**Belt-axis servo motor: product brief**

**Who needs it and why**
- Builders of feeders and indexing machines want an AC servo motor that arrives on its mounting plate with its timing pulley fitted, ready for the belt.
- 10,000 a year in steady monthly runs. It stays in our range for years, so dedicated tooling is open to us.

**Performance**
- 200 W: 0.64 N m continuous, 1.9 N m peak; 3000 rpm rated, 4000 rpm at most.
- T5 belt, 10 mm wide: 40 N steady pull, at least 4.5 m/s at rated speed.
- Position steps of 0.03 mm of belt or finer, and one index mark a turn. At switch-on the amplifier must know which phases to feed.
- Shaft load: 176 N across at the belt's centre, 147 N along.
- Bearings run 20,000 h at rated speed without greasing.
- The axis is horizontal and needs no holding when power is off.

**Must fit**
- Amplifier: three-phase 200 V, 1.3 A continuous, 3.9 A peak; 5 V feedback with RS-422 pairs.
- Existing 25-way D-sub and four-pole power connectors.
- Bare motor: 76 mm frame, four 5.5 mm holes on a 90 mm circle, spigot 70 h7 x 3, shaft end 11 h6, ending 30 mm from the motor's mounting face.
- Machine: two M6 screws 40 mm apart, 88 mm from the shaft at mid-adjustment; at least 15 mm of belt adjustment.
- Belt centre 17.5 mm ahead of the machine surface that meets the plate's front.

**Room and mass, cables aside**
- 30 mm ahead of that surface, 155 mm behind it.
- From the shaft: 115 mm toward the M6 screws, 45 mm the other way; 85 mm wide.
- The motor itself stays within 60 mm of the shaft toward the screws, for spanner room.
- 2.6 kg at most.

**Environment**
- Air up to 40 °C, no fan; dust, splashes of water and oil; IP44.
- Motor housing earthed through the power cable. A tug on a cable must not reach its connections.

The designer's answer:

**What the belt asks of the shaft**

1. **The pulley sits directly on the shaft.** A steady 40 N from 0.64 N m allows a pitch radius of 16 mm. Twenty T5 teeth give 100 / 2π = 15.9 mm, so 40.2 N; 21 teeth would give only 38.3 N. At 3000 rpm the belt runs at 5 m/s. A reducer would add length and backlash for a ratio nobody needs.

2. **The load cases are peak torque and the shaft loads.** At 1.9 N m the belt pulls 119 N. Both strands together must stay below 176 N, which limits belt tension.

**Hanging the motor beside its screws**

3. **The plate is 9 mm aluminium, 143 x 75 mm.** A 4 mm steel plate would weigh 0.34 kg before its openings, against 0.26 kg, and gives the M5 screws only 4 mm of thread. Here the recess is 3.5 mm deep and the M5 screws engage 8.5 mm. Slots of 23.6 x 6.6 mm give 17 mm of travel. With the screws at the far end, 147 N x 96.5 mm plus 176 N x 22 mm makes 18.1 N m. Over 61.8 x 9² / 6 = 834 mm³ that is 22 MPa.

**Torque inside a 76 mm square**

4. **The motor has surface magnets, eight poles and twelve wound teeth.** The rotor is 33 mm across and 38 mm long. Rated torque asks 0.64 / (2π x 0.0165² x 0.038) = 9.8 kPa of shear in the gap, modest for a motor without a fan. A 24-slot distributed winding loses: its coils span about 18 mm at mid-slot and cross at the ends, where a tooth coil spans about 8 mm.

5. **Each tooth carries 72 turns of 0.45 mm wire.** Four coils in series are 288 turns of about 107 mm, or 3.3 ohm. At 1.3 A the copper loses 3 x 1.3² x 3.3 = 17 W cold, and more when warm. I estimate 0.52 N m/A, hence 0.68 N m at 1.3 A and 2.0 N m at 3.9 A, still to be tested.

6. **The magnets lie in two rows, 7.5° apart.** Twelve slots and eight poles cog every 15°, so half that step cancels the main ripple. An aramid band holds the magnets and leaves a 0.5 mm gap to the stator.

**Getting the heat out**

7. **The frame is an aluminium extrusion between two die castings.** A cast can 76.5 mm deep with 1° draft would taper its bore by 1.3 mm on the radius, all to be turned away. The extrusion brings fins, screw holes and hollow corners; those corners leave 2.5 mm round the M5 heads.

8. **The stator is shrunk in.** Sheets of 64.1 +0.06/-0.03 mm in a 64 JS7 bore are 0.055 to 0.175 mm tight. At 170 °C the bore opens by about 0.22 mm. In service aluminium outgrows steel, and the loosest fit lets go near 97 °C: 0.055 / (64 x 11.1e-6) = 77 K above 20 °C. I expect 67 to 79 °C at the frame. A 3 mm spring pin guides the stator in and keys it.

**Holding the shaft, and reading it**

9. **A 6301 bearing in front is fixed both ways; a 6200 behind floats under a wave washer.** Belt load on the front bearing is 176 x 111 / 75.5 = 259 N. Add 147 N forward along the shaft and 60 N of washer preload, and even at an axial factor of 2 the equivalent load is 0.56 x 259 + 2 x 207 = 559 N. With about 9.7 kN of catalogue capacity, that gives (9700 / 559)³ x 10⁶ / (60 x 3000) = 29,000 h. A 6201 is 2 mm narrower, but has only about 7 kN: at 0.56 x 259 + 1.65 x 207 = 487 N it would last 16,500 h, 3500 h too few. The C45 shaft has its highest nominal stress at its flats: 176 N x 19.5 mm on a 9 mm circle inside them gives 48 MPa.

10. **The optical encoder uses the motor's own bearings.** A separate encoder would bring two more bearings and a coupling. A 1000-line glass disc gives 4000 counts, or 0.025 mm of belt, with index and commutation tracks. The disc stands 0.8 mm off its photodiode array; preload and heat take 0.3 mm. Six turned lengths at ±0.03 mm can add ±0.18 mm, which leaves 0.32 mm for the scatter of bearing, circlip, board and array.

**Two cables that cannot be tugged loose**

11. **Each cable enters a small cast box.** A flanged ferrule on the sheath is trapped between the box's end wall and two ribs. The box gasket is also the cable's grommet.

12. **The phase cores run unbroken to crimped splices behind the winding.** This avoids a connector in the frame, but a new power cable means opening the motor and cutting bedded splices. The earth core loops round the box, so it comes taut last; it ends on a bare seat milled in the anodised frame.

**How the pieces are made**

- Frame: extruded, anodised, then faced and bored, so cut surfaces stay bare for the earth path.
- Flange, bracket, encoder cover, lead boxes: die cast A380. Flange and bracket carry 0.5 mm of stock; the flange's spigot and the bracket's pilot are each turned in one chucking with the bearing seat.
- Stator and rotor sheets: 0.5 mm electrical steel, stamped, 760,000 of each a year.
- Coil insulators, wedges, splice carrier, light holder: injection moulded flame-retardant PBT with glass.
- Slot liners: PET film, die cut and creased hot.
- Dust cap: moulded TPE. Box gaskets: moulded NBR. Cover gasket: die-cut NBR. Encoder boards: FR4. Rating plate: stamped foil.
- Shaft: turned, knurled and ground. Encoder base, disc hub and balance rings: turned from bar.
- Plate: sawn and milled 6061. Pulley: toothed 6061 bar, turned, with stamped steel flanges staked on.
- Bought: bearings, circlips, magnets, wire, splices, disc, array, lamp, connectors, cables and screws.

**Order of assembly**

1. Bond the sheets; fit liners and insulators; wind; push wedges in from the front; add the splice carrier; varnish.
2. Pin the frame, heat it and drop the stator in.
3. Lead in the power cable, screw down the earth and crimp the cores at the open rear. Close the box.
4. Press one ring and the rotor pack over the shaft's knurl, bond the magnets, press on the second ring, band and balance.
5. Fit bearings, flange and dust cap; enter the rotor; add washer and bracket; tighten the tie screws.
6. Fit encoder base, detector board and disc. Trim the detector on live signals, then add holder and main board. Phase the disc through the board's 12 mm hole and clamp it.
7. Close the cover, plug in the encoder lead through its window and close its box.
8. Fit the plate, then the pulley. The shaft's step is too slight to locate the pulley, so a gauge sets the belt line before the set screws are tightened.

For service, pulley and plate come off from outside. The encoder cable unplugs once its box is off.

**Check against the brief**

- Power, torque and 4000 rpm: to be tested. The rated current asks 0.64 / 1.3 = 0.49 N m/A, and my estimate of 0.52 is only 6% more; if it falls short, the stack must grow longer. At 4000 rpm I estimate 125 V between the lines, of the amplifier's 200 V.
- Belt speed: met, 5 m/s. Belt pull: 40.2 N at rated torque, only 0.2 N to spare, so to be tested with the torque.
- Position: met, 0.025 mm steps; index and commutation tracks are provided.
- Shaft loads: met for strength, 48 MPa in the shaft and 22 MPa in the plate. Even tripled for notches, these make 144 and 66 MPa, against fatigue strengths of about 250 MPa for C45 and 95 MPa for 6061-T6; the set screws' hold on the pulley against 147 N is to be tested.
- Holding: none is asked, so there is no brake.
- 20,000 h: met for fatigue, at about 29,000 h with both full shaft loads acting without pause. Grease life to be tested.
- Connectors: met by the chosen parts, a 25-way D-sub and four poles of 9 A for 3.9 A peak. Motor currents and feedback signals: to be tested. RS-422 is still open: the ten-pin header cannot carry six pairs, so the main board needs line drivers, which aren't in the model yet. The array's wiring must be checked against its data sheet before boards are ordered.
- Motor interface, M6 positions and belt line: met, with a 76 mm frame, 5.5 mm holes on 90 mm, spigot 70 h7 x 3, shaft end 11 h6 x 30, slots 40 mm apart at 88 mm, and the belt 26.5 - 9 = 17.5 mm ahead. Adjustment: met, 17 mm.
- Room: met, 26.5 mm ahead, 140 mm behind, 103.5 and 39.5 mm from the shaft, 76 mm wide; the motor reaches 50 mm toward the screws.
- Mass: estimated at 2.35 kg; to be weighed.
- Continuous duty at 40 °C: to be tested, with the loosest shrink fit as the limit.
- IP44: to be tested. The dust cap leaves 0.3 mm round the shaft and no lip touches it; frame joints rely on close pilots. If water gets in, the cap needs a sealing lip and the joints need sealant.
- Earth continuity and cable pull: to be tested.
- Set screws in an aluminium pulley may loosen under reversals. They get thread lock and need an endurance test.

design.py (build123d, millimetres) builds the pieces and their assembly, and ends with product, the parts list, where each made piece names the folder of its shop programs. Its other words: bodies: what moves as one, the first standing still; joins: how the copies of a body hold; joints: a tree, each at 0 in the pose drawn; cables: drawn only; order: each copy with the way it comes from, and how far; show: about six seconds of the product at work; stands: false if it is held, hung or bolted down; mounted: what a wall, door or bench holds; part_of: the larger machine; in_place: wound, tied or threaded where it sits; yearly: how many are made in a year; spec: the ratings, loads, sizes and flows of such a product; drives: what moves each axis; tools: tool points with their payload; tolerances: datums, sizes and fits that matter, by piece. Part 1 of 2:

FILE: design.py
"""200 W AC servo motor of the 76 mm frame, on a slotted plate, with a T5 timing pulley."""
from math import cos, hypot, radians, sin, sqrt, tan

from build123d import *


# Motor coordinates: z runs along the shaft from the mounting face to the encoder, +y is the side of
# the lead boxes, and the cables leave toward +x. A name that ends in _Z is a place along the shaft.
STOCK = 0.5  # machining stock on the die castings
DRAFT = 1  # outside faces of the die castings
LEAD_IN = 0.5
CLEAR = {2: 2.3, 3: 3.4, 4: 4.5, 5: 5.5}  # clearance holes, by thread
PITCH = {2: 0.4, 3: 0.5, 4: 0.7, 5: 0.8}
TAP_DEPTH, DRILL_DEPTH = 5.5, 7  # blind M3 holes, so that none passes a gasket

# Frame
SQUARE = 76
HALF = SQUARE / 2
FLAT = 50
SCALLOP_R = 7
FRAME_Z, FRAME_L = 12.5, 76.5
FIN_W = 1.6
FIN_AT = (2.5, 7.5, 13, 18.5, FLAT / 2 - FIN_W / 2)
GROOVE_DEPTH = (1.2, 1.5, 2, 3, 3)  # from the middle outward
FIN_R = 0.4
TIE_X, TIE_Y, TIE_L = 20.5, 34, 90
TIE_AT = [(sx * TIE_X, sy * TIE_Y) for sx in (1, -1) for sy in (1, -1)]
STATOR_D, REAR_BORE, RAW_BORE = 64, 63, 62
RATING_W, RATING_L, RATING_T, RATING_Z = 32, 25, 0.2, 39

# Front flange: bolt circle 90, spigot 70 h7
BOLT_CIRCLE, BOLT_L = 90, 16
BOLT_AT = [(sx * BOLT_CIRCLE / sqrt(8), sy * BOLT_CIRCLE / sqrt(8)) for sx in (1, -1) for sy in (1, -1)]
EAR_T, EAR_CUT = 7.5, 5.5
SPIGOT_D, SPIGOT_H = 70, 3
NOTCH_W, NOTCH_DEPTH = 8.6, 6
PILOT_H, PILOT_PLAY = 3, 0.03
HUB_R, HUB_Z, POCKET_R = 22.5, -2, 31.5
WEB_Z, WEB_T = 5, 3
CORED_X, CORED_Y, CORED_D, CORED_Z = 32, 19.8, 5.4, 3.5
CAP_D, CAP_WALL, CAP_SKIRT, CAP_GRIP = 49, 1.5, 3, 0.5
CAP_BEAD, CAP_GROOVE_D, CAP_GROOVE_Z = 0.3, 38.3, 0.6  # the cap snaps into the hub

# Bearings (bore, outside, width) and their rings
FRONT_BEARING, FRONT_BEARING_Z = (12, 37, 12), 3  # 6301
REAR_BEARING, REAR_BEARING_Z = (10, 30, 9), 80  # 6200
SEAT_PLAY = 0.02
BALL_TRACK, BALL_R = 4.9, 2.5
SHOULDER_D, SHOULDER_T = 31, 2
BORE_CLIP = (39, 1.6, 1.5)  # DIN 472 37: groove diameter, groove width, thickness
SHAFT_CLIP = (11.5, 1.1, 1)  # DIN 471 12
WAVE_D, WAVE_BORE, WAVE_T, WAVE_ROOM, WAVE_PRESS = 29.5, 24.5, 0.3, 1.5, 0.3

# Rear bracket
BRACKET_Z, BRACKET_T = FRAME_Z + FRAME_L, 7
BACK_Z = BRACKET_Z + BRACKET_T
BRACKET_WEB, BOSS_R, BOSS_H = 3, 18.5, 10
SPUD_D, SPUD_H, STUB_HOLE = 14, 2, 10  # centres the encoder base

# Stator: 12 slots
SLOTS, STATOR_BORE, SHEET_T, SHEETS = 12, 34, 0.5, 76
STACK_Z, STACK_L = 26, SHEETS * SHEET_T
SHRINK_FIT, SHRINK_BAND = 0.1, (-0.03, 0.06)  # the frame takes the stator at 170 C, and still grips it when the motor runs hot
# A pin under the rating plate goes in first: it guides the stator's groove into the hot frame, and then keys it
PIN_D, PIN_L, PIN_PLAY, PIN_Z, PIN_TIP_R = 3, 6, 0.1, 30, 30.8
TOOTH_W, SLOT_OPENING, SLOT_IN, SLOT_OUT, SLOT_R = 4.6, 2.2, 18.5, 28.6, 0.75
SLOT_ANGLE = 180 / SLOTS
PEG_D, PEG_R, PEG_H = 2, 29.5, 2
INSULATOR_T, INSULATOR_H, INSULATOR_D, WALL_R = 1.2, 9.5, 61, 29.2
CROWN_H, LIP_H, TAB_W, TAB_H, TAB_ANGLE = 3.5, 6.2, 3, 1.5, 30
# Creepage from the wire to the core is 2.5 over a liner's end, and 2.4 between its turned-in lip and the wedge
LINER_T, LINER_OUT, LINER_LIP_R = 0.25, 2.5, 0.5
LINER_L = STACK_L + 2 * LINER_OUT
WEDGE_T, WEDGE_W, WEB_W, WEB_H = 0.9, 4.4, 1, 9.4
COIL_IN, COIL_OUT, NEEDLE_LANE = 19.7, 27.5, 1.8  # the winding needle runs between the two coils of a slot
# The turns, 0.49 over the enamel, fill 61% of a coil's section. Four coils in series have 3.3 ohm, and give 0.52 N m an ampere
# with warm magnets and 125 V between the lines at 4000 rpm
TURNS, WIRE_D = 72, 0.45

# Closed-end splices of size CE1 lie on a carrier behind the winding; each tail is stripped of its enamel and folded double, to fill the barrel
CRIMP_D, CRIMP_L, CRIMP_BORE, CRIMP_SKIRT, CRIMP_NOSE_D = 6.4, 21, 5.1, 10, 4.6
CARRIER_Z, CARRIER_BORE, CARRIER_GAP = STACK_Z + STACK_L + INSULATOR_H, 40.4, 76
SPLICE_R, SPLICE_H, SPLICE_PITCH, SADDLES_AT = 24.8, 4.7, 72, (3, 8.5)

# Rotor: 8 poles in two rows
POLES, SKEW = 8, 7.5
ROTOR_D, CORE_D, CORE_BORE, BAND_T = 33, 26.4, 14, 0.3
RIB_W, RIB_H = 1, 0.6
MAGNET_SPAN, MAGNET_EDGE, GLUE = 40, 1.1, 0.03
RING_D, RING_T = 31, 3
PRESS = 0.04
CORE_FIT = 0.02
# Sheets and rings are pressed over a straight knurl, whose crests bite into their bores and carry the torque; it is drawn plain
KNURL_PITCH, KNURL_D = 0.5, 14.15

# Shaft: end 11 h6 x 30 with two flats
END_D, END_L, FLAT_DEPTH, FLAT_L = 11, 30, 1, 23
CENTRE_HOLE = 3.2
NECK_Z, COLLAR_D, BACK_D, STUB_D, TIP_D, TIP_Z, TIP_CENTRE = -5, 17.6, 13, 9, 6, 109, 4.2
ROTOR_ANGLE = 225  # where the first flat points

# Pulley: T5 for a belt of 10 to 12
TEETH, BELT_PITCH, PULLEY_D, TEETH_L = 20, 5, 31, 13
GAP_W, GAP_DEPTH, GAP_FLANK = 3, 1.25, 25
PULLEY_Z, BOSS_D, BOSS_L = -35.5, 26, 2.5
PULLEY_L = NECK_Z - PULLEY_Z
PULLEY_HUB_D, SET_SCREW_AT, SET_SCREW_L = 22, 22.5, 6
RIM_D, RIM_T, RIM_FLAT_D, RIM_FLARE, RIM_PLAY = 37.5, 1, 31, 18, 0.1
STAKE_D, STAKE_DEPTH, STAKE_ANGLE = 2.6, 0.7, 72

# Mounting plate
PLATE_L, PLATE_H, PLATE_T, PLATE_END = 143, 75, 9, 39.5
OPENING_D, TIP_SINK_D, PLATE_BREAK = 50, 5.6, 0.25
RECESS_DEPTH = 3.5  # 70 H8 for the spigot
SLOT_L, SLOT_W, SLOT_X, SLOT_PITCH = 23.6, 6.6, -88, 40  # for M6

# Lead boxes: x toward the cable, z away from the motor
BOX_L, BOX_W, BOX_H, BOX_WALL = 31, 24, 11.2, 2
BOX_X, BOX_Y, BOX_SCREW_L = 11, 7, 14
BOX_SCREWS = [(-BOX_X, BOX_Y), (BOX_X, BOX_Y), (BOX_X, -BOX_Y)]
SINK_D, SINK_DEPTH = 6.4, 2.6
BOX_FOOT_D = 4.8  # feet that take the screws' force past the gasket
POWER_BOX_Z, SIGNAL_BOX_Z = 74, 117
GASKET_T, GASKET_FITTED, GASKET_WEB = 1, 0.8, 3.2
CABLE_D, CABLE_H, GROMMET_R, GROMMET_SQUEEZE, CLAMP_X = 7, 5, 4.4, 0.2, 6.3
CABLE_GRIP = 0.4  # the gasket's eye is that much smaller than the cable
# A flanged ferrule, crimped on each sheath, lies between the box's end wall and two ribs, and takes pull, push and twist
STOP_W, STOP_H, STOP_T, STOP_D, STOP_L, STOP_BITE, STOP_X = 12, 8.6, 1, 7.6, 5, 0.6, 5.8
STOP_RIB_T, STOP_RIB_H, STOP_PLAY = 1.8, 5, 0.5
SHEATH_X = STOP_X - STOP_L - 2  # the sheath stands past the ferrule, and keeps the cores off its edge
LEAD_HOLE_D, POWER_HOLE, SLEEVE_BORE, SLEEVE_GRIP, SLEEVE_L = 6, (-6, -5.2), 4.8, 0.3, 7
WINDOW_L, WINDOW_W, WINDOW_DEPTH, WINDOW_AT = 17.5, 8, 9, (-3, -1)  # the encoder lead's plug passes it, straight into its socket
EARTH_AT, LUG_T, LUG_L, LUG_ANGLE = (-2.7, 5.3), 0.8, 7, 225
SPOT_D, SPOT_L, SPOT_DEPTH = 6, 5.2, 0.3  # bare metal under the earth lug

# Encoder cover
COVER_Z = BACK_Z + GASKET_FITTED
COVER_D, COVER_L, COVER_WALL = 47.4, 31.7, 2.1
BLOCK_W, BLOCK_TOP, BLOCK_FOOT, BLOCK_L, BLOCK_WALL = 37, 28, 14, 34.2, 8
LUGS_R, LUG_ANGLES, COVER_LUG_D, COVER_LUG_T, COVER_FOOT_D = 28, (35, 200), 9.6, 4.5, 7  # not opposite, so that the cover fits one way only

# Encoder
BASE_D, BASE_T, BASE_RIM, BASE_FOOT_D, BASE_FOOT_H = 42.6, 5, 0.8, 40, 1.2
BASE_SCREW_R, BASE_SCREW_ANGLE, BASE_SINK_D, BASE_SINK = 11, 30, 6, 2.8
DETECTOR_Z, DETECTOR_D, DETECTOR_T, DETECTOR_CHORD = BACK_Z + BASE_T, 36.8, 1, 5
DETECTOR_SCREW_R, DETECTOR_SCREW_ANGLE, DETECTOR_HOLE = 15.5, 58, 2.7  # beside the disc; the board shifts 0.35 each way to trim the array
# The array reads one track of 1000 lines through its own reticle, whose interleaved stripes fix the 90 degrees between A and B
ARRAY, TRACK_R, LINES, LINES_R = (5, 5, 0.9), 10, 1000, 11
DISC_D, DISC_BORE, DISC_T = 26, 11.6, 1
# The shaft's shoulder sets the gap; preload and heat draw the rotor 0.3 forward, which leaves 0.5
DISC_GAP = 0.8
GAP_BAND = 0.03  # plus or minus, on each turned length between disc and array
DISC_Z = DETECTOR_Z + DETECTOR_T + ARRAY[2] + DISC_GAP
DISC_HUB_D, DISC_HUB_L, DISC_HUB_STEP, DISC_HUB_COLLAR, DISC_HUB_NECK, DISC_HUB_BORE_L = 15, 9.6, 1.2, 1.4, 9, 6
DISC_HUB_Z = DISC_Z + DISC_T - DISC_HUB_STEP
HUB_FLATS, HUB_FLATS_L, CLAMP_SCREW_L, ACCESS_D = 7, 3, 8, 12  # a tube spanner and a key reach hub and screw through the main board, at any angle
HOLDER_D, HOLDER_H, HOLDER_WALL, HOLDER_PLAY, POST_R, POST_D = 40.8, 14, 1.5, 0.3, 17.8, 4.5
POSTS = [(POST_R, 0), (-POST_R, 0)]
LAMP_D, LAMP_L, LAMP_FLANGE_D, LAMP_PITCH, LAMP_HOLE = 4.7, 6.5, 5.4, 2.54, 0.7  # TO-46 with a lens
LAMP_TAB_R, LAMP_TAB_W, LAMP_TAB_T, LAMP_TAB_ANGLE = 4, 1.2, 0.3, 135
LAMP_SEAT_H, LAMP_RIB_L, LAMP_RIB_ANGLE, LAMP_RELIEF = 6, 13, 65, 1.2
BOARD_Z, BOARD_D, BOARD_T, BOARD_HOLE = DETECTOR_Z + HOLDER_H, 41, 1.6, 2.2
HEADER_R, HEADER_ANGLE, HEADER_PINS, HEADER_PITCH, HEADER_HOLE = 16.2, 270, 10, 1.27, 0.65
HEADER_W, HEADER_PIN, STRIP_H, PIN_IN = 2.1, 0.4, 4.4, 3
RELIEF_W, RELIEF_DEPTH = 3, 2
SOCKET, SOCKET_AT = (16, 4.3, 2.9), (WINDOW_AT[0], 13.5)  # JST SH, 14 ways
PLUG, PLUG_IN = (15, 5, 2.8), 3

HOOD_W, HOOD_L, HOOD_T, HOOD_BACK, HOOD_SLOPE = 55, 29, 18, 23, 8  # D-sub, shell size B
HOOD_AT, HOOD_ANGLE, JACK_PITCH, HOOD_SEAM = (-229, 143), 6, 47, 0.3
POWER_PLUG, POWER_PLUG_AT, POWER_PLUG_ANGLE, POLE_PITCH = (26, 10, 10), (-185, 118), 8, 4.2
GREY_D = 11
STRAP_W, STRAP_T, STRAP_BITE, STRAP_AT, STRAP_WAY = 2.5, 1, 0.4, (-53, 72, 61), (0.3, 0.85, 0.4)  # the cable tie


def polar(r, angle):
    return r * cos(radians(angle)), r * sin(radians(angle))


def lean(height, angle):
    return height * tan(radians(angle))


def outline(*corners, plane=Plane.XY):
    """A closed outline; a third number rounds that corner."""
    with BuildSketch(plane) as sketch:
        with BuildLine():
            Polyline([c[:2] for c in corners], close=True)
        make_face()
        for c in corners:
            if len(c) == 3:
                fillet(sketch.vertices().sort_by_distance((*c[:2], 0))[0], c[2])
    return sketch.sketch


def section(*corners):
    """Half a section (radius, z) to revolve."""
    return outline(*corners, plane=Plane.XZ)


def tube(bore, outside, z0, z1, edge=0):
    """Half the section of a ring with broken edges."""
    a, b = bore / 2, outside / 2
    if not edge:
        return section((a, z0), (b, z0), (b, z1), (a, z1))
    return section((a + edge, z0), (b - edge, z0), (b, z0 + edge), (b, z1 - edge), (b - edge, z1), (a + edge, z1), (a, z1 - edge), (a, z0 + edge))


def drafted(sketch, height, angle, edge=0):
    """A level sketch pulled along z; a positive angle narrows it on the way, and edge rounds its top."""
    foot = Plane.XY.offset(sketch.bounding_box().min.Z)
    with BuildPart() as prism:
        extrude(sketch, height, dir=(0, 0, 1))
        draft(prism.faces() - prism.faces().filter_by(Axis.Z), foot, angle if height > 0 else -angle)
        if edge:
            fillet(prism.edges().group_by(Axis.Z)[-1], edge)
    return prism.part


def box_plane(top, z):
    """The face that a lead box stands on."""
    return Plane((0, top, z), x_dir=(1, 0, 0), z_dir=(0, 1, 0))


def body_outline(z=0):
    """The square with hollow corners that flange, frame and bracket share."""
    with BuildSketch(Plane.XY.offset(z)) as sketch:
        Rectangle(SQUARE, SQUARE)
        with GridLocations(FLAT + HALF, FLAT + HALF, 2, 2):
            RectangleRounded(HALF, HALF, SCALLOP_R, mode=Mode.SUBTRACT)
        fillet([v for v in sketch.vertices() if max(abs(v.X), abs(v.Y)) > HALF - 0.01], FIN_R)
    return sketch.sketch


# ---------------------------------------------------------------- housing

def frame_profile():
    fins = (-FIN_AT[0], *FIN_AT)
    grooves = {(side * (a + b) / 2, b - a - FIN_W, depth) for a, b, depth in zip(fins, fins[1:], GROOVE_DEPTH) for side in (1, -1)}
    with BuildSketch() as sketch:
        add(body_outline())
        for y, width, depth in grooves:
            with Locations((HALF, y), (-HALF, y)):
                RectangleRounded(2 * depth, width, FIN_R, mode=Mode.SUBTRACT)
        fillet([v for v in sketch.vertices() if abs(v.X) > HALF - 0.01 and abs(v.Y) < FIN_AT[-1]], FIN_R)
        Circle(RAW_BORE / 2, mode=Mode.SUBTRACT)
        with Locations(*TIE_AT):
            Circle(CLEAR[4] / 2, mode=Mode.SUBTRACT)
    return sketch.sketch


def blind_thread():
    """An M3 thread and the drilled hole under it, from z = 0 down."""
    with BuildPart() as hole:
        revolve(section((0, 0), (3 / 2, 0), (3 / 2, -TAP_DEPTH), (2.5 / 2, -TAP_DEPTH), (2.5 / 2, -DRILL_DEPTH), (0, -DRILL_DEPTH)), Axis.Z)
    return hole.part


def make_frame():
    """The extrusion is anodised before it is cut: its ends, its bores and the lug's seat are bare, and earth the stator, the flange and the bracket."""
    seat, a, b = STACK_Z + STACK_L - FRAME_Z, STATOR_D / 2, REAR_BORE / 2
    thread = blind_thread()
    with BuildPart() as frame:
        extrude(frame_profile(), FRAME_L)
        revolve(section((0, 0), (a + LEAD_IN, 0), (a, LEAD_IN), (a, seat), (b, seat), (b, FRAME_L - LEAD_IN), (b + LEAD_IN, FRAME_L), (0, FRAME_L)), Axis.Z, mode=Mode.SUBTRACT)
        with Locations(box_plane(HALF, POWER_BOX_Z - FRAME_Z)):
            with Locations(*BOX_SCREWS):
                add(thread, mode=Mode.SUBTRACT)
            with Locations(EARTH_AT):
                Hole(3 / 2, 12)
            with Locations(POWER_HOLE):
                CounterSinkHole(LEAD_HOLE_D / 2, LEAD_HOLE_D / 2 + LEAD_IN, 12, 90)
        with BuildSketch(Plane(box_plane(HALF, POWER_BOX_Z - FRAME_Z).location * Location((*EARTH_AT, 0), LUG_ANGLE))):
            with Locations((SPOT_L / 2, 0)):
                SlotCenterToCenter(SPOT_L, SPOT_D)
        extrude(amount=-SPOT_DEPTH, mode=Mode.SUBTRACT)
        with Locations(box_plane(HALF, PIN_Z - FRAME_Z)):
            Hole(PIN_D / 2, HALF - PIN_TIP_R)
    return frame.part


def flange_casting():
    face, back = -STOCK, FRAME_Z + STOCK
    spigot, pilot, seat = SPIGOT_D / 2 + STOCK, STATOR_D / 2 + STOCK, FRONT_BEARING[1] / 2 - STOCK
    shoulder, web = FRONT_BEARING_Z + FRONT_BEARING[2], WEB_Z + WEB_T
    end, rim = shoulder + SHOULDER_T, FRAME_Z + PILOT_H
    with BuildPart() as casting:
        with BuildSketch(Plane.XY.offset(EAR_T), mode=Mode.PRIVATE) as ears:
            Rectangle(SQUARE, SQUARE)
            chamfer(ears.vertices(), EAR_CUT)
            fillet(ears.vertices(), 1)
        add(drafted(ears.sketch, face - EAR_T, DRAFT))
        add(drafted(body_outline(EAR_T), back - EAR_T, DRAFT))
        revolve(section((0, -SPIGOT_H), (spigot - 0.1, -SPIGOT_H), (spigot, face, 0.6), (spigot + 1, face), (spigot + 1, 0), (0, 0)), Axis.Z)
        revolve(section((0, FRAME_Z), (pilot + 1, FRAME_Z), (pilot + 1, back), (pilot, back, 0.6), (pilot - 0.1, rim), (HUB_R, rim), (HUB_R - 1, end), (0, end)), Axis.Z)
        # Pockets on both sides leave a web between hub and rim
        revolve(section((HUB_R - 0.4, -SPIGOT_H), (HUB_R, WEB_Z, 1.5), (POCKET_R, WEB_Z, 1.5), (POCKET_R + 0.4, -SPIGOT_H)), Axis.Z, mode=Mode.SUBTRACT)
        revolve(section((HUB_R - 1.1, end), (HUB_R - 0.7, web, 1.5), (pilot - 3.2, web, 1.5), (pilot - 2.8, end)), Axis.Z, mode=Mode.SUBTRACT)
        revolve(section((0, -SPIGOT_H), (HUB_R + 1, -SPIGOT_H), (HUB_R + 1, HUB_Z - STOCK), (seat + 0.2, HUB_Z - STOCK), (seat - 0.3, shoulder - STOCK, 0.6),
                        (SHOULDER_D / 2 + 0.1, shoulder - STOCK), (SHOULDER_D / 2, end), (0, end)), Axis.Z, mode=Mode.SUBTRACT)
        with Locations((0, 0, CORED_Z)):
            with GridLocations(2 * CORED_X, 2 * CORED_Y, 2, 2):
                Cone(CORED_D / 2 - 0.45, CORED_D / 2, back - CORED_Z, align=(Align.CENTER, Align.CENTER, Align.MIN), mode=Mode.SUBTRACT)
        # Notches in front of the tie screws' threads
        with BuildSketch(Plane.XY.offset(NOTCH_DEPTH), mode=Mode.PRIVATE) as floor:
            SlotCenterToCenter(NOTCH_W, NOTCH_W, rotation=90)
        notch = drafted(floor.sketch, -NOTCH_DEPTH - SPIGOT_H, -1.5)
        with GridLocations(2 * TIE_X, 2 * TIE_Y + NOTCH_W, 2, 2):
            add(notch, mode=Mode.SUBTRACT)
    return casting.part


def make_front_flange():
    spigot, pilot, seat = (SPIGOT_D - PILOT_PLAY) / 2, (STATOR_D - PILOT_PLAY) / 2, (FRONT_BEARING[1] + SEAT_PLAY) / 2
    shoulder, rim = FRONT_BEARING_Z + FRONT_BEARING[2], FRAME_Z + PILOT_H
    with BuildPart() as flange:
        add(flange_casting())
        revolve(section((spigot - LEAD_IN, -SPIGOT_H), (spigot, LEAD_IN - SPIGOT_H), (spigot, 0), (SQUARE, 0), (SQUARE, -SPIGOT_H)), Axis.Z, mode=Mode.SUBTRACT)
        revolve(section((pilot - LEAD_IN, rim), (pilot, rim - LEAD_IN), (pilot, FRAME_Z), (SQUARE, FRAME_Z), (SQUARE, rim)), Axis.Z, mode=Mode.SUBTRACT)
        revolve(section((0, -SPIGOT_H), (HUB_R + 1, -SPIGOT_H), (HUB_R + 1, HUB_Z), (seat + LEAD_IN, HUB_Z), (seat, HUB_Z + LEAD_IN), (seat, shoulder), (0, shoulder)), Axis.Z, mode=Mode.SUBTRACT)
        revolve(tube(0, BORE_CLIP[0], FRONT_BEARING_Z - BORE_CLIP[1], FRONT_BEARING_Z), Axis.Z, mode=Mode.SUBTRACT)
        revolve(tube(0, CAP_GROOVE_D, CAP_GROOVE_Z - BORE_CLIP[1], CAP_GROOVE_Z), Axis.Z, mode=Mode.SUBTRACT)
        with Locations(*BOLT_AT):
            Hole(CLEAR[5] / 2)
        with Locations(*TIE_AT):
            Hole(4 / 2)
    return flange.part


COVER_SCREWS = [polar(LUGS_R, a) for a in LUG_ANGLES]
BASE_SCREWS = [polar(BASE_SCREW_R, BASE_SCREW_ANGLE + a) for a in (0, 120, 240)]
REAR_FLOOR = REAR_BEARING_Z + REAR_BEARING[2] + WAVE_ROOM - BRACKET_Z


def bracket_casting():
    face, back, top = -STOCK, BRACKET_T + STOCK, BRACKET_T + SPUD_H
    pilot, seat, spud, web = REAR_BORE / 2 + STOCK, REAR_BEARING[1] / 2 - STOCK, SPUD_D / 2 + STOCK, BRACKET_T - BRACKET_WEB
    with BuildPart() as casting:
        add(drafted(body_outline(), back, DRAFT))
        add(drafted(body_outline(), face, DRAFT))
        revolve(section((0, -PILOT_H), (pilot - 0.1, -PILOT_H), (pilot, face, 0.6), (pilot + 1, face), (pilot + 1, 0), (0, 0)), Axis.Z)
        revolve(section((0, -PILOT_H), (0, web), (pilot - 3.2, web, 1.5), (pilot - 2.8, -PILOT_H)), Axis.Z, mode=Mode.SUBTRACT)
        revolve(section((0, -BOSS_H), (BOSS_R - 0.5, -BOSS_H), (BOSS_R, web, 1.5), (BOSS_R + 2, web), (BOSS_R + 2, back), (spud, back), (spud - 0.1, top), (0, top)), Axis.Z)
        revolve(section((0, -BOSS_H), (seat + 0.2, -BOSS_H), (seat - 0.3, REAR_FLOOR - STOCK, 0.8), (STUB_HOLE / 2 + 0.3, REAR_FLOOR - STOCK), (STUB_HOLE / 2, top), (0, top)), Axis.Z, mode=Mode.SUBTRACT)
        # Bosses for the cover's screws
        with Locations(*[(x, y, -PILOT_H) for x, y in COVER_SCREWS]):
            Cone(2.8, 3.2, PILOT_H + web, align=(Align.CENTER, Align.CENTER, Align.MIN))
    return casting.part


def make_rear_bracket():
    pilot, seat, spud, top = (REAR_BORE - PILOT_PLAY) / 2, (REAR_BEARING[1] + SEAT_PLAY) / 2, (SPUD_D - PILOT_PLAY) / 2, BRACKET_T + SPUD_H
    thread = blind_thread()
    with BuildPart() as bracket:
        add(bracket_casting())
        revolve(section((pilot - LEAD_IN, -PILOT_H), (pilot, LEAD_IN - PILOT_H), (pilot, 0), (SQUARE, 0), (SQUARE, -PILOT_H)), Axis.Z, mode=Mode.SUBTRACT)
        revolve(section((spud - LEAD_IN, top), (spud, top - LEAD_IN), (spud, BRACKET_T), (SQUARE, BRACKET_T), (SQUARE, top)), Axis.Z, mode=Mode.SUBTRACT)
        revolve(section((0, -BOSS_H), (seat + LEAD_IN, -BOSS_H), (seat, LEAD_IN - BOSS_H), (seat, REAR_FLOOR), (0, REAR_FLOOR)), Axis.Z, mode=Mode.SUBTRACT)
        with Locations(Plane.XY.offset(BRACKET_T)):
            with Locations(*TIE_AT):
                Hole(CLEAR[4] / 2)
            with Locations(*BASE_SCREWS):
                Hole(3 / 2)
            with Locations(*COVER_SCREWS):
                add(thread, mode=Mode.SUBTRACT)
    return bracket.part


def make_dust_cap():
    crown, hole, skirt, brim = CAP_D / 2, FRONT_BEARING[0] / 2 + 0.3, (FRONT_BEARING[1] + CAP_GRIP) / 2, POCKET_R - 0.5
    low, catch = CAP_SKIRT + CAP_WALL, CAP_GROOVE_Z - BORE_CLIP[1] - HUB_Z
    with BuildPart() as cap:
        revolve(section((hole, -CAP_WALL), (crown - 0.1, -CAP_WALL, 1), (crown, CAP_SKIRT, 0.5), (brim - 0.05, CAP_SKIRT), (brim, low),
                        (crown - CAP_WALL + 0.1, low, 1), (crown - CAP_WALL, 0), (skirt, 0),
                        (skirt, catch), (skirt + CAP_BEAD, catch + 0.2), (skirt + CAP_BEAD, catch + 0.7), (skirt - 0.4, CAP_SKIRT),
                        (skirt - CAP_WALL + 0.1, CAP_SKIRT), (skirt - CAP_WALL, 0, 0.5), (hole, 0)), Axis.Z)
    return cap.part


def make_rating_plate():
    with BuildPart() as plate:
        with BuildSketch():
            RectangleRounded(RATING_W, RATING_L, 0.5)
        extrude(amount=RATING_T)
    return plate.part


# ---------------------------------------------------------------- lead boxes

def box_room(wall):
    """What a lead box and its gasket leave free for the wires."""
    x, y, boss = wall - BOX_L / 2, BOX_W / 2 - wall, SINK_D / 2 + 1.4
    return outline((x, -y, 1.5), (CLAMP_X, -y, 1.5), (CLAMP_X, y, 1.5), (boss - BOX_X, y, 1), (boss - BOX_X, BOX_Y - boss, 4), (x, BOX_Y - boss, 1))


def grommet_outline(r, height, foot=0):
    """The arch in which the cable is clamped."""
    with BuildSketch(Plane.YZ) as sketch:
        with BuildLine():
            side = lean(height - foot, 1.5)
            Polyline((-r, height), (-r - side, foot), (r + side, foot), (r, height))
            ThreePointArc((r, height), (0, height + r), (-r, height))
        make_face()
    return sketch.sketch


def make_lead_box():
    with BuildPart() as box:
        with BuildSketch(mode=Mode.PRIVATE) as foot:
            RectangleRounded(BOX_L, BOX_W, 1.2)
        add(drafted(foot.sketch, BOX_H, 1.5, 0.5))
        add(drafted(box_room(BOX_WALL), BOX_H - BOX_WALL, 3, 0.6), mode=Mode.SUBTRACT)
        extrude(grommet_outline(GROMMET_R - GROMMET_SQUEEZE, CABLE_H - GASKET_FITTED), BOX_L, dir=(1, 0, 0), mode=Mode.SUBTRACT)
        # Ribs behind the cable stop's flange
        with BuildSketch(Plane.XY.offset(BOX_H - BOX_WALL), mode=Mode.PRIVATE) as root:
            with Locations((STOP_X - STOP_T - STOP_PLAY, STOP_D / 2 + STOP_PLAY)):
                Rectangle(STOP_RIB_T, (BOX_W - BOX_WALL - STOP_D) / 2 - STOP_PLAY, align=(Align.MAX, Align.MIN))
        rib = drafted(root.sketch, -STOP_RIB_H, 3)
        add([rib, rib.mirror(Plane.XZ)])
        seat = BOX_H - SINK_DEPTH
        with Locations(*BOX_SCREWS):
            Cone(BOX_FOOT_D / 2 - 0.03, BOX_FOOT_D / 2, GASKET_FITTED, align=(Align.CENTER, Align.CENTER, Align.MAX))
            with Locations((0, 0, seat)):
                Cone(CLEAR[3] / 2, CLEAR[3] / 2 - 0.1, seat + GASKET_FITTED, align=(Align.CENTER, Align.CENTER, Align.MAX), mode=Mode.SUBTRACT)
                Cone(SINK_D / 2 - 0.1, SINK_D / 2 + 0.1, SINK_DEPTH, align=(Align.CENTER, Align.CENTER, Align.MIN), mode=Mode.SUBTRACT)
    return box.part


def make_box_gasket():
    """Gasket and cable grommet in one. It is threaded on when the lead is made up, and is drawn before it is squeezed"""
    with BuildPart() as gasket:
        with BuildSketch():
            RectangleRounded(BOX_L, BOX_W, 1.2)
        extrude(amount=GASKET_T)
        extrude(box_room(GASKET_WEB), GASKET_T, dir=(0, 0, 1), mode=Mode.SUBTRACT)
        extrude(Pos(X=CLAMP_X) * grommet_outline(GROMMET_R, CABLE_H), BOX_L / 2 - CLAMP_X, dir=(1, 0, 0))
        with Locations(*BOX_SCREWS):
            Hole(BOX_FOOT_D / 2)
        with BuildSketch(Plane.YZ):
            with Locations((0, CABLE_H)):
                Circle((CABLE_D - CABLE_GRIP) / 2)
        extrude(amount=BOX_L, mode=Mode.SUBTRACT)
    return gasket.part


def make_cable_stop():
    """Drawn as crimped, when it bites into the sheath."""
    with BuildPart() as stop:
        with BuildSketch():
            RectangleRounded(STOP_H, STOP_W, 1)
        extrude(amount=STOP_T)
        Cylinder(STOP_D / 2, STOP_L, align=(Align.CENTER, Align.CENTER, Align.MIN))
        Hole((CABLE_D - STOP_BITE) / 2)
    return stop.part


def make_power_grommet():
    """Lines the lead hole, with its lip in the countersink"""
    bore, r = SLEEVE_BORE / 2, (LEAD_HOLE_D + SLEEVE_GRIP) / 2
    with BuildPart() as sleeve:
        revolve(section((bore, 0, 0.4), (r + 0.3, 0), (r, -0.3), (r, 0.3 - SLEEVE_L), (r - 0.3, -SLEEVE_L), (bore, -SLEEVE_L)), Axis.Z)
    return sleeve.part


def make_earth_lug():
    with BuildPart() as lug:
        with BuildSketch():
            Circle(2.75)
            Rectangle(LUG_L - 1, 2.4, align=(Align.MIN, Align.CENTER))
            Circle(1.6, mode=Mode.SUBTRACT)
        extrude(amount=LUG_T)
        with BuildSketch(Plane.YZ.offset(LUG_L)):
            with Locations((0, 1.4)):
                RectangleRounded(2.8, 2.8, 1)
        extrude(amount=-3.5)
    return lug.part


# ---------------------------------------------------------------- stator

def slot_half(s):
    """Half the width of a slot, s from the axis."""
    return lean(s, SLOT_ANGLE) - TOOTH_W / 2 / cos(radians(SLOT_ANGLE))


def slot_outline():
    mouth, lip, inner, outer = STATOR_BORE / 2 - 1, SLOT_OPENING / 2, slot_half(SLOT_IN), slot_half(SLOT_OUT)
    return [(mouth, -lip), (SLOT_IN, -lip, 0.3), (SLOT_IN, -inner), (SLOT_OUT, -outer, SLOT_R), (SLOT_OUT, outer, SLOT_R), (SLOT_IN, inner), (SLOT_IN, lip, 0.3), (mouth, lip)]


def key_notch():
    half, floor, beyond = PIN_D / 2 + PIN_PLAY, PIN_TIP_R - 2 * PIN_PLAY, STATOR_D / 2 + 0.4
    return [(-half, floor, 0.3), (half, floor, 0.3), (half, beyond), (-half, beyond)]


def make_stator_pin():
    with BuildPart() as pin:
        # Its slit is left out
        revolve(tube(PIN_D - 1.2, PIN_D + PRESS, 0, PIN_L, 0.2), Axis.Z)
    return pin.part


def make_stator_sheet():
    slot, notch = outline(*slot_outline()), outline(*key_notch())
    with BuildPart() as sheet:
        with BuildSketch():
            Circle((STATOR_D + SHRINK_FIT) / 2)
            Circle(STATOR_BORE / 2, mode=Mode.SUBTRACT)
            with PolarLocations(0, SLOTS, SLOT_ANGLE):
                add(slot, mode=Mode.SUBTRACT)
            with PolarLocations(PEG_R, 3):
                Circle(PEG_D / 2, mode=Mode.SUBTRACT)
            add(notch, mode=Mode.SUBTRACT)
        extrude(amount=SHEET_T)
    return sheet.part


def make_slot_liner():
    """Its lips are turned in under the tooth tips, as far as the slot's opening."""
    sides = []
    for inset in (0, LINER_T):
        near, far, flank = SLOT_IN + inset, SLOT_OUT - inset, inset / cos(radians(SLOT_ANGLE))
        half = [(near, SLOT_OPENING / 2), (near, slot_half(near) - flank, LINER_LIP_R - inset), (far, slot_half(far) - flank, SLOT_R - inset)]
        sides.append(half + [(x, -y, *r) for x, y, *r in reversed(half)])
    with BuildPart() as liner:
        extrude(outline(*sides[0], *reversed(sides[1])), LINER_L, dir=(0, 0, 1))
    return liner.part


def make_slot_wedge():
    """The bar lies on the liner's lips; the web stands in the needle's lane and parts the two phases of a slot."""
    bar, web, tip = WEDGE_W / 2, WEB_W / 2, WEB_W / 2 - lean(WEB_H - WEDGE_T, 0.6)
    half = [(bar, 0), (bar + lean(WEDGE_T, SLOT_ANGLE), WEDGE_T), (web, WEDGE_T, 0.3), (tip, WEB_H)]
    with BuildPart() as wedge:
        extrude(outline(*half, *[(-y, z, *r) for y, z, *r in reversed(half)], plane=Plane.YZ), LINER_L / 2, both=True)
        # Its ends have draft, which also leads it in
        end = LINER_L / 2 - lean(WEB_H - WEDGE_T, 5)
        extrude(section((-LINER_L / 2, 0), (LINER_L / 2, 0), (LINER_L / 2, WEDGE_T), (end, WEB_H), (-end, WEB_H), (-LINER_L / 2, WEDGE_T)), WEDGE_W, both=True, mode=Mode.INTERSECT)
    return wedge.part


CROWN_SIDE = CROWN_H - INSULATOR_T


def make_coil_insulator():
    rim, lip_at, half = INSULATOR_D / 2, COIL_IN - INSULATOR_T, TOOTH_W / 2
    with BuildPart() as insulator:
        # An outer wall and a lip at each tooth keep the turns in place
        revolve(section((WALL_R, 0), (rim, 0), (rim, CROWN_SIDE), (rim - 0.1, INSULATOR_H), (WALL_R + 0.1, INSULATOR_H), (WALL_R, CROWN_SIDE)), Axis.Z)
        # The turns bend over a rounded crown, which is cored from below
        with BuildPart(mode=Mode.PRIVATE) as crown:
            extrude(outline((-half, 0), (half, 0), (half, CROWN_H, INSULATOR_T), (-half, CROWN_H, INSULATOR_T), plane=Plane.YZ.offset(lip_at)), PEG_R - lip_at, dir=(1, 0, 0))
            add(drafted(Pos(lip_at, 0, CROWN_SIDE) * outline((0, -half), (INSULATOR_T, -half), (INSULATOR_T, half), (0, half)), LIP_H - CROWN_SIDE, 1))
            core, end = half - INSULATOR_T, WALL_R - INSULATOR_T
            add(drafted(outline((COIL_IN, -core, 0.6), (end, -core, 0.6), (end, core, 0.6), (COIL_IN, core, 0.6)), CROWN_SIDE, 1, 0.4), mode=Mode.SUBTRACT)
        with PolarLocations(0, SLOTS):
            add(crown.part)
        with PolarLocations(PEG_R, 3):
            Cone(PEG_D / 2 - 0.25, PEG_D / 2 - 0.1, PEG_H, align=(Align.CENTER, Align.CENTER, Align.MAX))
        # Notches for the splice carrier's tabs
        with Locations((0, 0, INSULATOR_H)):
            with PolarLocations(PEG_R, 3, TAB_ANGLE):
                Box(2 * TAB_W, TAB_W + 0.2, TAB_H + 0.2, align=(Align.CENTER, Align.CENTER, Align.MAX), mode=Mode.SUBTRACT)
    return insulator.part


COIL_WINDOW = (TOOTH_W + 2 * LINER_T, STACK_L + 2 * CROWN_H)


def coil_build(r):
    return lean(r, SLOT_ANGLE) - NEEDLE_LANE / 2 / cos(radians(SLOT_ANGLE)) - COIL_WINDOW[0] / 2


def make_coil():
    """x points outward. The turns round one tooth are drawn as one body"""
    bend = CROWN_H - LINER_OUT
    with BuildPart() as coil:
        for r in (COIL_IN, COIL_OUT):
            with BuildSketch(Plane.YZ.offset(r)):
                RectangleRounded(COIL_WINDOW[0] + 2 * coil_build(r), COIL_WINDOW[1] + 2 * coil_build(r), coil_build(r) + bend)
        loft(ruled=True)
        with BuildSketch(Plane.YZ):
            RectangleRounded(*COIL_WINDOW, bend)
        extrude(amount=STATOR_D, mode=Mode.SUBTRACT)
    return coil.part


def splice_plane(step):
    """A splice's mouth, so many places round the carrier from its gap; z runs into the splice, away from the gap."""
    angle = 90 + step * SPLICE_PITCH
    way = Vector(polar(1, angle + (90 if step > 0 else -90)))
    return Plane(Vector(*polar(SPLICE_R, angle), SPLICE_H) - way * CRIMP_L / 2, x_dir=(0, 0, 1), z_dir=way)


SPLICE_STEPS = (2, -1, -2, 1)  # U, V, W and the star point


def make_splice_carrier():
    """It covers the jumpers and keeps the splices off the rotor; the winding's tails come up through its gap."""
    half, seat = CRIMP_D / 2 + INSULATOR_T, CRIMP_D / 2 + GLUE
    with BuildPart() as carrier:
        with BuildSketch():
            Circle(INSULATOR_D / 2)
            Circle(CARRIER_BORE / 2, mode=Mode.SUBTRACT)
            Polygon((0, 0), *[polar(INSULATOR_D, 90 + side * CARRIER_GAP / 2) for side in (-1, 1)], align=None, mode=Mode.SUBTRACT)
        extrude(amount=INSULATOR_T)
        with PolarLocations(WALL_R, 3, TAB_ANGLE):
            Box(INSULATOR_T, TAB_W, TAB_H, align=(Align.MIN, Align.CENTER, Align.MAX))
        # Two saddles under each splice's skirt
        with BuildPart(mode=Mode.PRIVATE) as saddle:
            add(drafted(outline((-INSULATOR_T / 2, -half), (INSULATOR_T / 2, -half), (INSULATOR_T / 2, half), (-INSULATOR_T / 2, half)), SPLICE_H - INSULATOR_T - 0.5, 1))
            with Locations((0, 0, SPLICE_H - INSULATOR_T)):
                Cylinder(seat, CRIMP_D, rotation=(0, 90, 0), mode=Mode.SUBTRACT)
        for mouth in map(splice_plane, SPLICE_STEPS):
            with Locations(*[Plane(mouth.origin + mouth.z_dir * s - (0, 0, SPLICE_H - INSULATOR_T), x_dir=mouth.z_dir) for s in SADDLES_AT]):
                add(saddle.part)
    return carrier.part


def make_splice():
    """The wires enter its skirt at z = 0. Copper barrel and nylon cap are drawn as one body"""
    skirt, bore, nose = CRIMP_D / 2, CRIMP_BORE / 2, CRIMP_NOSE_D / 2
    with BuildPart() as splice:
        revolve(section((bore, 0), (skirt, 0), (skirt, CRIMP_SKIRT), (nose, CRIMP_SKIRT + 2), (nose, CRIMP_L, 1.5), (0, CRIMP_L), (0, CRIMP_SKIRT), (bore, CRIMP_SKIRT)), Axis.Z)
    return splice.part


# ---------------------------------------------------------------- rotor

def shaft_steps():
    """Diameter and rear end of each step, from the front."""
    return [(END_D - 0.01, NECK_Z), (FRONT_BEARING[0] + 0.01, FRONT_BEARING_Z + FRONT_BEARING[2]), (COLLAR_D, STACK_Z - RING_T),
            (CORE_BORE + CORE_FIT, STACK_Z + STACK_L + RING_T + 1), (BACK_D, REAR_BEARING_Z), (REAR_BEARING[0] + 0.01, REAR_BEARING_Z + REAR_BEARING[2] + 1),
            (STUB_D, DISC_HUB_Z), (TIP_D - 0.01, TIP_Z)]


def shaft_contour():
    """The steps with a chamfer on each outer corner."""
    steps, edge = shaft_steps(), 0.3
    points = [(steps[0][0] / 2 - LEAD_IN, -END_L), (steps[0][0] / 2, LEAD_IN - END_L)]
    for (d, z), (after, _) in zip(steps, steps[1:]):
        a, b = d / 2, after / 2
        points += [(a, z), (b - edge, z), (b, z + edge)] if b > a else [(a, z - edge), (a - edge, z), (b, z)]
    return points + [(steps[-1][0] / 2, TIP_Z - LEAD_IN), (steps[-1][0] / 2 - LEAD_IN, TIP_Z)]


def make_shaft():
    front, rear, thread = CENTRE_HOLE / 2, TIP_CENTRE / 2, blind_thread()
    with BuildPart() as shaft:
        revolve(section((0, lean(front, 60) - END_L), (front, -END_L), *shaft_contour(), (rear, TIP_Z), (0, TIP_Z - lean(rear, 60))), Axis.Z)
        with Locations((0, 0, TIP_Z)):
            add(thread, mode=Mode.SUBTRACT)
        revolve(tube(SHAFT_CLIP[0], COLLAR_D, FRONT_BEARING_Z - SHAFT_CLIP[1], FRONT_BEARING_Z), Axis.Z, mode=Mode.SUBTRACT)
        with Locations((0, 0, -END_L)):
            with PolarLocations(END_D / 2 - FLAT_DEPTH, 2, angular_range=180):
                Box(END_D, END_D, FLAT_L, align=(Align.MIN, Align.CENTER, Align.MIN), mode=Mode.SUBTRACT)
    return shaft.part


def make_rotor_sheet():
    with BuildPart() as sheet:
        with BuildSketch():
            Circle(CORE_D / 2)
            with PolarLocations(CORE_D / 2, POLES, 180 / POLES):
                RectangleRounded(2 * RIB_H, RIB_W, 0.25)
            Circle(CORE_BORE / 2, mode=Mode.SUBTRACT)
        extrude(amount=SHEET_T)
    return sheet.part


def make_balance_ring():
    with BuildPart() as ring:
        revolve(tube(CORE_BORE, RING_D, 0, RING_T, 0.3), Axis.Z)
    return ring.part


def make_magnet():
    foot, half = CORE_D / 2 + GLUE, MAGNET_SPAN / 2
    with BuildPart() as magnet:
        with BuildSketch():
            with BuildLine():
                ThreePointArc(polar(foot, -half), (foot, 0), polar(foot, half))
                Line(polar(foot, half), polar(foot + MAGNET_EDGE, half))
                ThreePointArc(polar(foot + MAGNET_EDGE, half), (ROTOR_D / 2 - BAND_T, 0), polar(foot + MAGNET_EDGE, -half))
                Line(polar(foot + MAGNET_EDGE, -half), polar(foot, -half))
            make_face()
        extrude(amount=STACK_L / 2 - 2 * GLUE)
    return magnet.part


def make_magnet_band():
    with BuildPart() as band:
        revolve(tube(ROTOR_D - 2 * BAND_T, ROTOR_D, 0, STACK_L), Axis.Z)
    return band.part


def make_inner_ring(bore, outside, width):
    with BuildPart() as ring:
        revolve(tube(bore, bore + 6.4, 0, width, 0.3), Axis.Z)
        with Locations((0, 0, width / 2)):
            Torus(bore / 2 + BALL_TRACK, BALL_R + 0.02, mode=Mode.SUBTRACT)
    return ring.part


def make_outer_ring(bore, outside, width):
    """Balls, cage and seals are drawn as part of this ring"""
    with BuildPart() as ring:
        revolve(tube(bore + 7, outside, 0, width, 0.3), Axis.Z)
        with Locations((0, 0, width / 2)):
            Torus(bore / 2 + BALL_TRACK, BALL_R)
    return ring.part


def make_circlip(groove, thickness, width, lug):
    """width and lug count outward from the groove's floor; they are negative for a bore."""
    with BuildPart() as clip:
        with BuildSketch():
            Circle(max(groove / 2, groove / 2 + width))
            Circle(min(groove / 2, groove / 2 + width), mode=Mode.SUBTRACT)
            eyes = [polar(groove / 2 + lug * 0.6, side * 57 * (abs(lug) / 2 + 0.9) / (groove / 2 + lug * 0.6)) for side in (1, -1)]
            with Locations(*eyes):
                Circle(abs(lug) / 2)
                Circle(0.85, mode=Mode.SUBTRACT)
            Rectangle(groove, 2, align=(Align.MIN, Align.CENTER), mode=Mode.SUBTRACT)
        extrude(amount=thickness)
    return clip.part


def make_wave_washer():
    """It is 3 high when free, and is drawn only a little higher than its room"""
    rise = WAVE_ROOM + WAVE_PRESS - WAVE_T
    crests = [(k * WAVE_D / 3.3, rise * (k % 2)) for k in range(-2, 3)]
    with BuildPart() as washer:
        with BuildSketch(Plane.XZ):
            with BuildLine():
                for lift in (0, WAVE_T):
                    for (x0, z0), (x1, z1) in zip(crests, crests[1:]):
                        Bezier((x0, z0 + lift), (x0 + (x1 - x0) / 3, z0 + lift), (x1 - (x1 - x0) / 3, z1 + lift), (x1, z1 + lift))
                for x, z in (crests[0], crests[-1]):
                    Line((x, z), (x, z + WAVE_T))
            make_face()
        extrude(amount=WAVE_D, both=True)
        revolve(tube(WAVE_BORE, WAVE_D, -1, rise + 1), Axis.Z, mode=Mode.INTERSECT)
    return washer.part


# ---------------------------------------------------------------- encoder

HEADER = Location((*polar(HEADER_R, HEADER_ANGLE), 0), HEADER_ANGLE)
HEADER_HOLES = [tuple((HEADER * Pos(Y=(k - (HEADER_PINS - 1) / 2) * HEADER_PITCH)).position)[:2] for k in range(HEADER_PINS)]
DETECTOR_SCREWS = [polar(DETECTOR_SCREW_R, 270 + side * DETECTOR_SCREW_ANGLE) for side in (1, -1)]
LAMP_HOLES = [(side * LAMP_PITCH / 2, -TRACK_R) for side in (-1, 1)]


def make_encoder_base():
    hole, spud, recess, rim, foot, top = STUB_HOLE / 2, SPUD_D / 2, (HOLDER_D + HOLDER_PLAY) / 2, BASE_D / 2, BASE_FOOT_D / 2, BASE_T + BASE_RIM
    with BuildPart() as base:
        revolve(section((spud + 0.3, 0), (foot, 0), (foot, BASE_FOOT_H), (rim, BASE_FOOT_H), (rim, top - 0.3), (rim - 0.3, top), (recess, top), (recess, BASE_T),
                        (hole, BASE_T), (hole, SPUD_H + 0.3), (spud, SPUD_H + 0.3), (spud, 0.3)), Axis.Z)
        with Locations(Plane.XY.offset(BASE_T)):
            with Locations(*BASE_SCREWS):
                CounterBoreHole(CLEAR[3] / 2, BASE_SINK_D / 2, BASE_SINK)
            with Locations(*DETECTOR_SCREWS, *POSTS):
                Hole(2 / 2)
        # Room for the header's solder joints
        with BuildSketch(Plane.XY.offset(BASE_T)):
            with Locations(HEADER):
                SlotCenterToCenter((HEADER_PINS - 1) * HEADER_PITCH, RELIEF_W, rotation=90)
        extrude(amount=-RELIEF_DEPTH, mode=Mode.SUBTRACT)
        # A gap in the rim takes the stub of the light holder's gate
        with Locations((0, -rim, BASE_T)):
            Box(RELIEF_W, RELIEF_W, BASE_RIM, align=(Align.CENTER, Align.CENTER, Align.MIN), mode=Mode.SUBTRACT)
    return base.part

def make_detector_board():
    with BuildPart() as board:
        with BuildSketch():
            Circle(DETECTOR_D / 2)
            with Locations((0, -DETECTOR_CHORD)):
                Rectangle(DETECTOR_D, DETECTOR_D, align=(Align.CENTER, Align.MIN), mode=Mode.SUBTRACT)
            with Locations(*DETECTOR_SCREWS):
                Circle(DETECTOR_HOLE / 2, mode=Mode.SUBTRACT)
            with Locations(*HEADER_HOLES):
                Circle(HEADER_HOLE / 2, mode=Mode.SUBTRACT)
        extrude(amount=DETECTOR_T)
    return board.part


def make_main_board():
    with BuildPart() as board:
        with BuildSketch():
            Circle(BOARD_D / 2)
            Circle(ACCESS_D / 2, mode=Mode.SUBTRACT)
            with Locations(*POSTS):
                Circle(BOARD_HOLE / 2, mode=Mode.SUBTRACT)
            with Locations(*HEADER_HOLES):
                Circle(HEADER_HOLE / 2, mode=Mode.SUBTRACT)
            with Locations(*LAMP_HOLES):
                Circle(LAMP_HOLE / 2, mode=Mode.SUBTRACT)
        extrude(amount=BOARD_T)
    return board.part


def make_photodiode_array():
    with BuildPart() as array:
        Box(*ARRAY, align=(Align.CENTER, Align.CENTER, Align.MIN))
    return array.part


def make_pin_header():
    with BuildPart() as header:
        Box(HEADER_W, HEADER_PINS * HEADER_PITCH, 1, align=(Align.CENTER, Align.CENTER, Align.MIN))
        with Locations((0, 0, -DETECTOR_T - 1)):
            with GridLocations(0, HEADER_PITCH, 1, HEADER_PINS):
                Box(HEADER_PIN, HEADER_PIN, 1 + HOLDER_H - STRIP_H + PIN_IN, align=(Align.CENTER, Align.CENTER, Align.MIN))
    return header.part


def make_header_socket():
    """It hangs under the main board, which so lifts off without unsoldering."""
    with BuildPart() as strip:
        Box(HEADER_W, HEADER_PINS * HEADER_PITCH, STRIP_H, align=(Align.CENTER, Align.CENTER, Align.MAX))
        with GridLocations(0, HEADER_PITCH, 1, HEADER_PINS):
            Box(HEADER_PIN, HEADER_PIN, BOARD_T + 1, align=(Align.CENTER, Align.CENTER, Align.MIN))
            with Locations((0, 0, -STRIP_H)):
                Box(HEADER_PIN - PRESS, HEADER_PIN - PRESS, PIN_IN + 0.6, align=(Align.CENTER, Align.CENTER, Align.MIN), mode=Mode.SUBTRACT)
    return strip.part


def make_code_disc():
    with BuildPart() as disc:
        revolve(tube(DISC_BORE, DISC_D, 0, DISC_T), Axis.Z)
    return disc.part


def hub_contour():
    """The outside, from the foot on the shaft's shoulder; the disc is centred on its seat under a microscope while the glue is wet."""
    seat, collar, neck, top = DISC_BORE / 2 - 0.05, DISC_HUB_D / 2, DISC_HUB_NECK / 2, DISC_HUB_STEP + DISC_HUB_COLLAR
    return [(seat - 0.3, 0), (seat, 0.3), (seat, DISC_HUB_STEP), (collar, DISC_HUB_STEP), (collar, top), (neck, top), (neck, DISC_HUB_L - LEAD_IN), (neck - LEAD_IN, DISC_HUB_L)]


def make_disc_hub():
    """One screw in the shaft's end clamps it on the shoulder, at any angle."""
    bore, hole = TIP_D / 2, CLEAR[3] / 2
    with BuildPart() as hub:
        revolve(section((bore + 0.3, 0), *hub_contour(), (hole, DISC_HUB_L), (hole, DISC_HUB_BORE_L), (bore, DISC_HUB_BORE_L), (bore, 0.3)), Axis.Z)
        with Locations((0, 0, DISC_HUB_L)):
            with PolarLocations(HUB_FLATS / 2, 2):
                Box(DISC_HUB_NECK, DISC_HUB_NECK, HUB_FLATS_L, align=(Align.MIN, Align.CENTER, Align.MAX), mode=Mode.SUBTRACT)
    return hub.part


def lamp_relief():
    """Room for the lamp's flange and its tab, between the seat and the main board."""
    with BuildPart() as relief:
        with Locations((0, -TRACK_R, HOLDER_H)):
            Cone(LAMP_TAB_R + 0.3, LAMP_TAB_R + 0.4, LAMP_RELIEF, align=(Align.CENTER, Align.CENTER, Align.MAX))
    return relief.part


def make_light_holder():
    """A dust ring round the disc, with the lamp's seat and two posts for the main board."""
    outside, inside, slope, floor = HOLDER_D / 2, HOLDER_D / 2 - HOLDER_WALL, lean(HOLDER_H, 0.7), HOLDER_H - LAMP_SEAT_H
    low = (Align.CENTER, Align.CENTER, Align.MIN)
    with BuildPart() as holder:
        revolve(section((inside, 0), (outside, 0), (outside - slope, HOLDER_H), (inside - slope, HOLDER_H)), Axis.Z)
        with Locations(*POSTS):
            Cone(POST_D / 2, POST_D / 2 + slope, HOLDER_H, align=low)
            Cone(BOARD_HOLE / 2 + slope, BOARD_HOLE / 2, HOLDER_H, align=low, mode=Mode.SUBTRACT)
        with BuildSketch(Plane.XY.offset(HOLDER_H), mode=Mode.PRIVATE) as seat:
            with Locations((0, -TRACK_R)):
                Circle(LAMP_FLANGE_D / 2 + 1.1)
                for side in (1, -1):
                    Rectangle(1.3, LAMP_RIB_L, rotation=side * LAMP_RIB_ANGLE, align=(Align.CENTER, Align.MAX))
        add(drafted(seat.sketch, -LAMP_SEAT_H, 1))
        with Locations((0, -TRACK_R, floor)):
            Cone(LAMP_D / 2 + 0.05, LAMP_D / 2 + 0.11, LAMP_SEAT_H, align=low, mode=Mode.SUBTRACT)
        add(lamp_relief(), mode=Mode.SUBTRACT)
    return holder.part


def make_lamp():
    """Its flange stands on an insulating pad; the two are drawn as one"""
    r = LAMP_D / 2
    with BuildPart() as lamp:
        revolve(section((0, 0), (LAMP_FLANGE_D / 2, 0), (LAMP_FLANGE_D / 2, 1), (r, 1), (r, LAMP_L - 1.5), (r - 0.3, LAMP_L - 1.5), (r - 0.3, LAMP_L, 1.4), (0, LAMP_L)), Axis.Z)
        with Locations(Location((0, 0, 1), LAMP_TAB_ANGLE)):
            Box(LAMP_TAB_R, LAMP_TAB_W, LAMP_TAB_T, align=(Align.MIN, Align.CENTER, Align.MAX))
        with GridLocations(LAMP_PITCH, 0, 2, 1):
            Cylinder(0.45 / 2, BOARD_T + 1, align=(Align.CENTER, Align.CENTER, Align.MAX))
    return lamp.part


TONGUE = (SOCKET[0] - 1.6, PLUG_IN, SOCKET[2] - 1)


def make_board_socket():
    with BuildPart() as socket:
        Box(*SOCKET, align=(Align.CENTER, Align.CENTER, Align.MIN))
        with Locations((0, SOCKET[1] / 2 - PLUG_IN, SOCKET[2] / 2)):
            Box(*TONGUE, align=(Align.CENTER, Align.MIN, Align.CENTER), mode=Mode.SUBTRACT)
            with Locations((TONGUE[0] / 2, 0, 0.3)):
                Box(0.8, PLUG_IN, 0.6, align=(Align.CENTER, Align.MIN, Align.CENTER), mode=Mode.SUBTRACT)
    return socket.part


def make_board_plug():
    with BuildPart() as plug:
        Box(*TONGUE[:2], TONGUE[2] + PRESS, align=(Align.CENTER, Align.MIN, Align.CENTER))
        with Locations((TONGUE[0] / 2, 0, 0.3)):  # key
            Box(0.6, PLUG_IN, 0.5, align=(Align.CENTER, Align.MIN, Align.CENTER))
        with Locations((0, PLUG_IN, 0)):
            Box(PLUG[0], PLUG[1] - PLUG_IN, PLUG[2], align=(Align.CENTER, Align.MIN, Align.CENTER))
    return plug.part


def cover_lug(angle):
    """One of the two lugs at the cover's mouth."""
    with BuildSketch() as sketch:
        with Locations(polar(LUGS_R / 2, angle)):
            SlotCenterToCenter(LUGS_R, COVER_LUG_D, rotation=angle)
    return sketch.sketch


def cover_room(wall, top):
    with BuildSketch() as sketch:
        Circle(COVER_D / 2 - wall)
        with Locations((0, top)):
            RectangleRounded(BLOCK_W - 2 * wall, top, 1.5, align=(Align.CENTER, Align.MAX))
    return sketch.sketch


def block_room():
    half, top = BOX_X - 3.5, BLOCK_TOP - COVER_WALL - 0.2
    return outline((-half, BLOCK_FOOT + COVER_WALL, 1.5), (half, BLOCK_FOOT + COVER_WALL, 1.5), (half, top, 1.5), (-half, top, 1.5))


def cover_casting():
    r, top = COVER_D / 2, BLOCK_TOP + 0.8
    with BuildPart() as casting:
        revolve(section((0, 0), (r, 0), (r - lean(COVER_L, DRAFT), COVER_L, 1.5), (0, COVER_L)), Axis.Z)
        add(drafted(outline((-BLOCK_W / 2, BLOCK_FOOT), (BLOCK_W / 2, BLOCK_FOOT), (BLOCK_W / 2, top), (-BLOCK_W / 2, top)), BLOCK_L, DRAFT))
        add([drafted(cover_lug(angle), COVER_LUG_T, 2) for angle in LUG_ANGLES])
        add(drafted(cover_room(COVER_WALL, BLOCK_TOP - BLOCK_WALL), COVER_L - COVER_WALL, 1.3), mode=Mode.SUBTRACT)
        # The block is cored between its screws
        add(drafted(block_room(), BLOCK_L - COVER_WALL, 1.3, 0.6), mode=Mode.SUBTRACT)
        with Locations(*COVER_SCREWS):
            # A foot under each lug takes the screw's force past the gasket
            Cone(COVER_FOOT_D / 2 - 0.05, COVER_FOOT_D / 2, GASKET_FITTED, align=(Align.CENTER, Align.CENTER, Align.MAX))
            with Locations((0, 0, COVER_LUG_T)):
                Cone(CLEAR[3] / 2, CLEAR[3] / 2 + 0.15, COVER_LUG_T + GASKET_FITTED, align=(Align.CENTER, Align.CENTER, Align.MAX), mode=Mode.SUBTRACT)
    return casting.part


def make_encoder_cover():
    thread = blind_thread()
    with BuildPart() as window:
        with BuildSketch():
            SlotOverall(WINDOW_L, WINDOW_W)
        extrude(amount=-WINDOW_DEPTH)
        with BuildSketch(mode=Mode.PRIVATE) as mouth:
            SlotOverall(WINDOW_L + 2 * LEAD_IN, WINDOW_W + 2 * LEAD_IN)
        add(drafted(mouth.sketch, -2 * LEAD_IN, 45))
    with BuildPart() as cover:
        add(cover_casting())
        split(bisect_by=box_plane(BLOCK_TOP, 0), keep=Keep.BOTTOM)
        with Locations(box_plane(BLOCK_TOP, SIGNAL_BOX_Z - COVER_Z)):
            with Locations(*BOX_SCREWS):
                add(thread, mode=Mode.SUBTRACT)
            with Locations(WINDOW_AT):
                add(window.part, mode=Mode.SUBTRACT)
    return cover.part


def make_cover_gasket():
    """Drawn before it is squeezed"""
    outside, inside = cover_room(0, BLOCK_TOP), cover_room(GASKET_WEB, BLOCK_TOP - GASKET_WEB)
    with BuildPart() as gasket:
        with BuildSketch():
            add(outside)
            add(inside, mode=Mode.SUBTRACT)
        extrude(amount=GASKET_T)
    return gasket.part
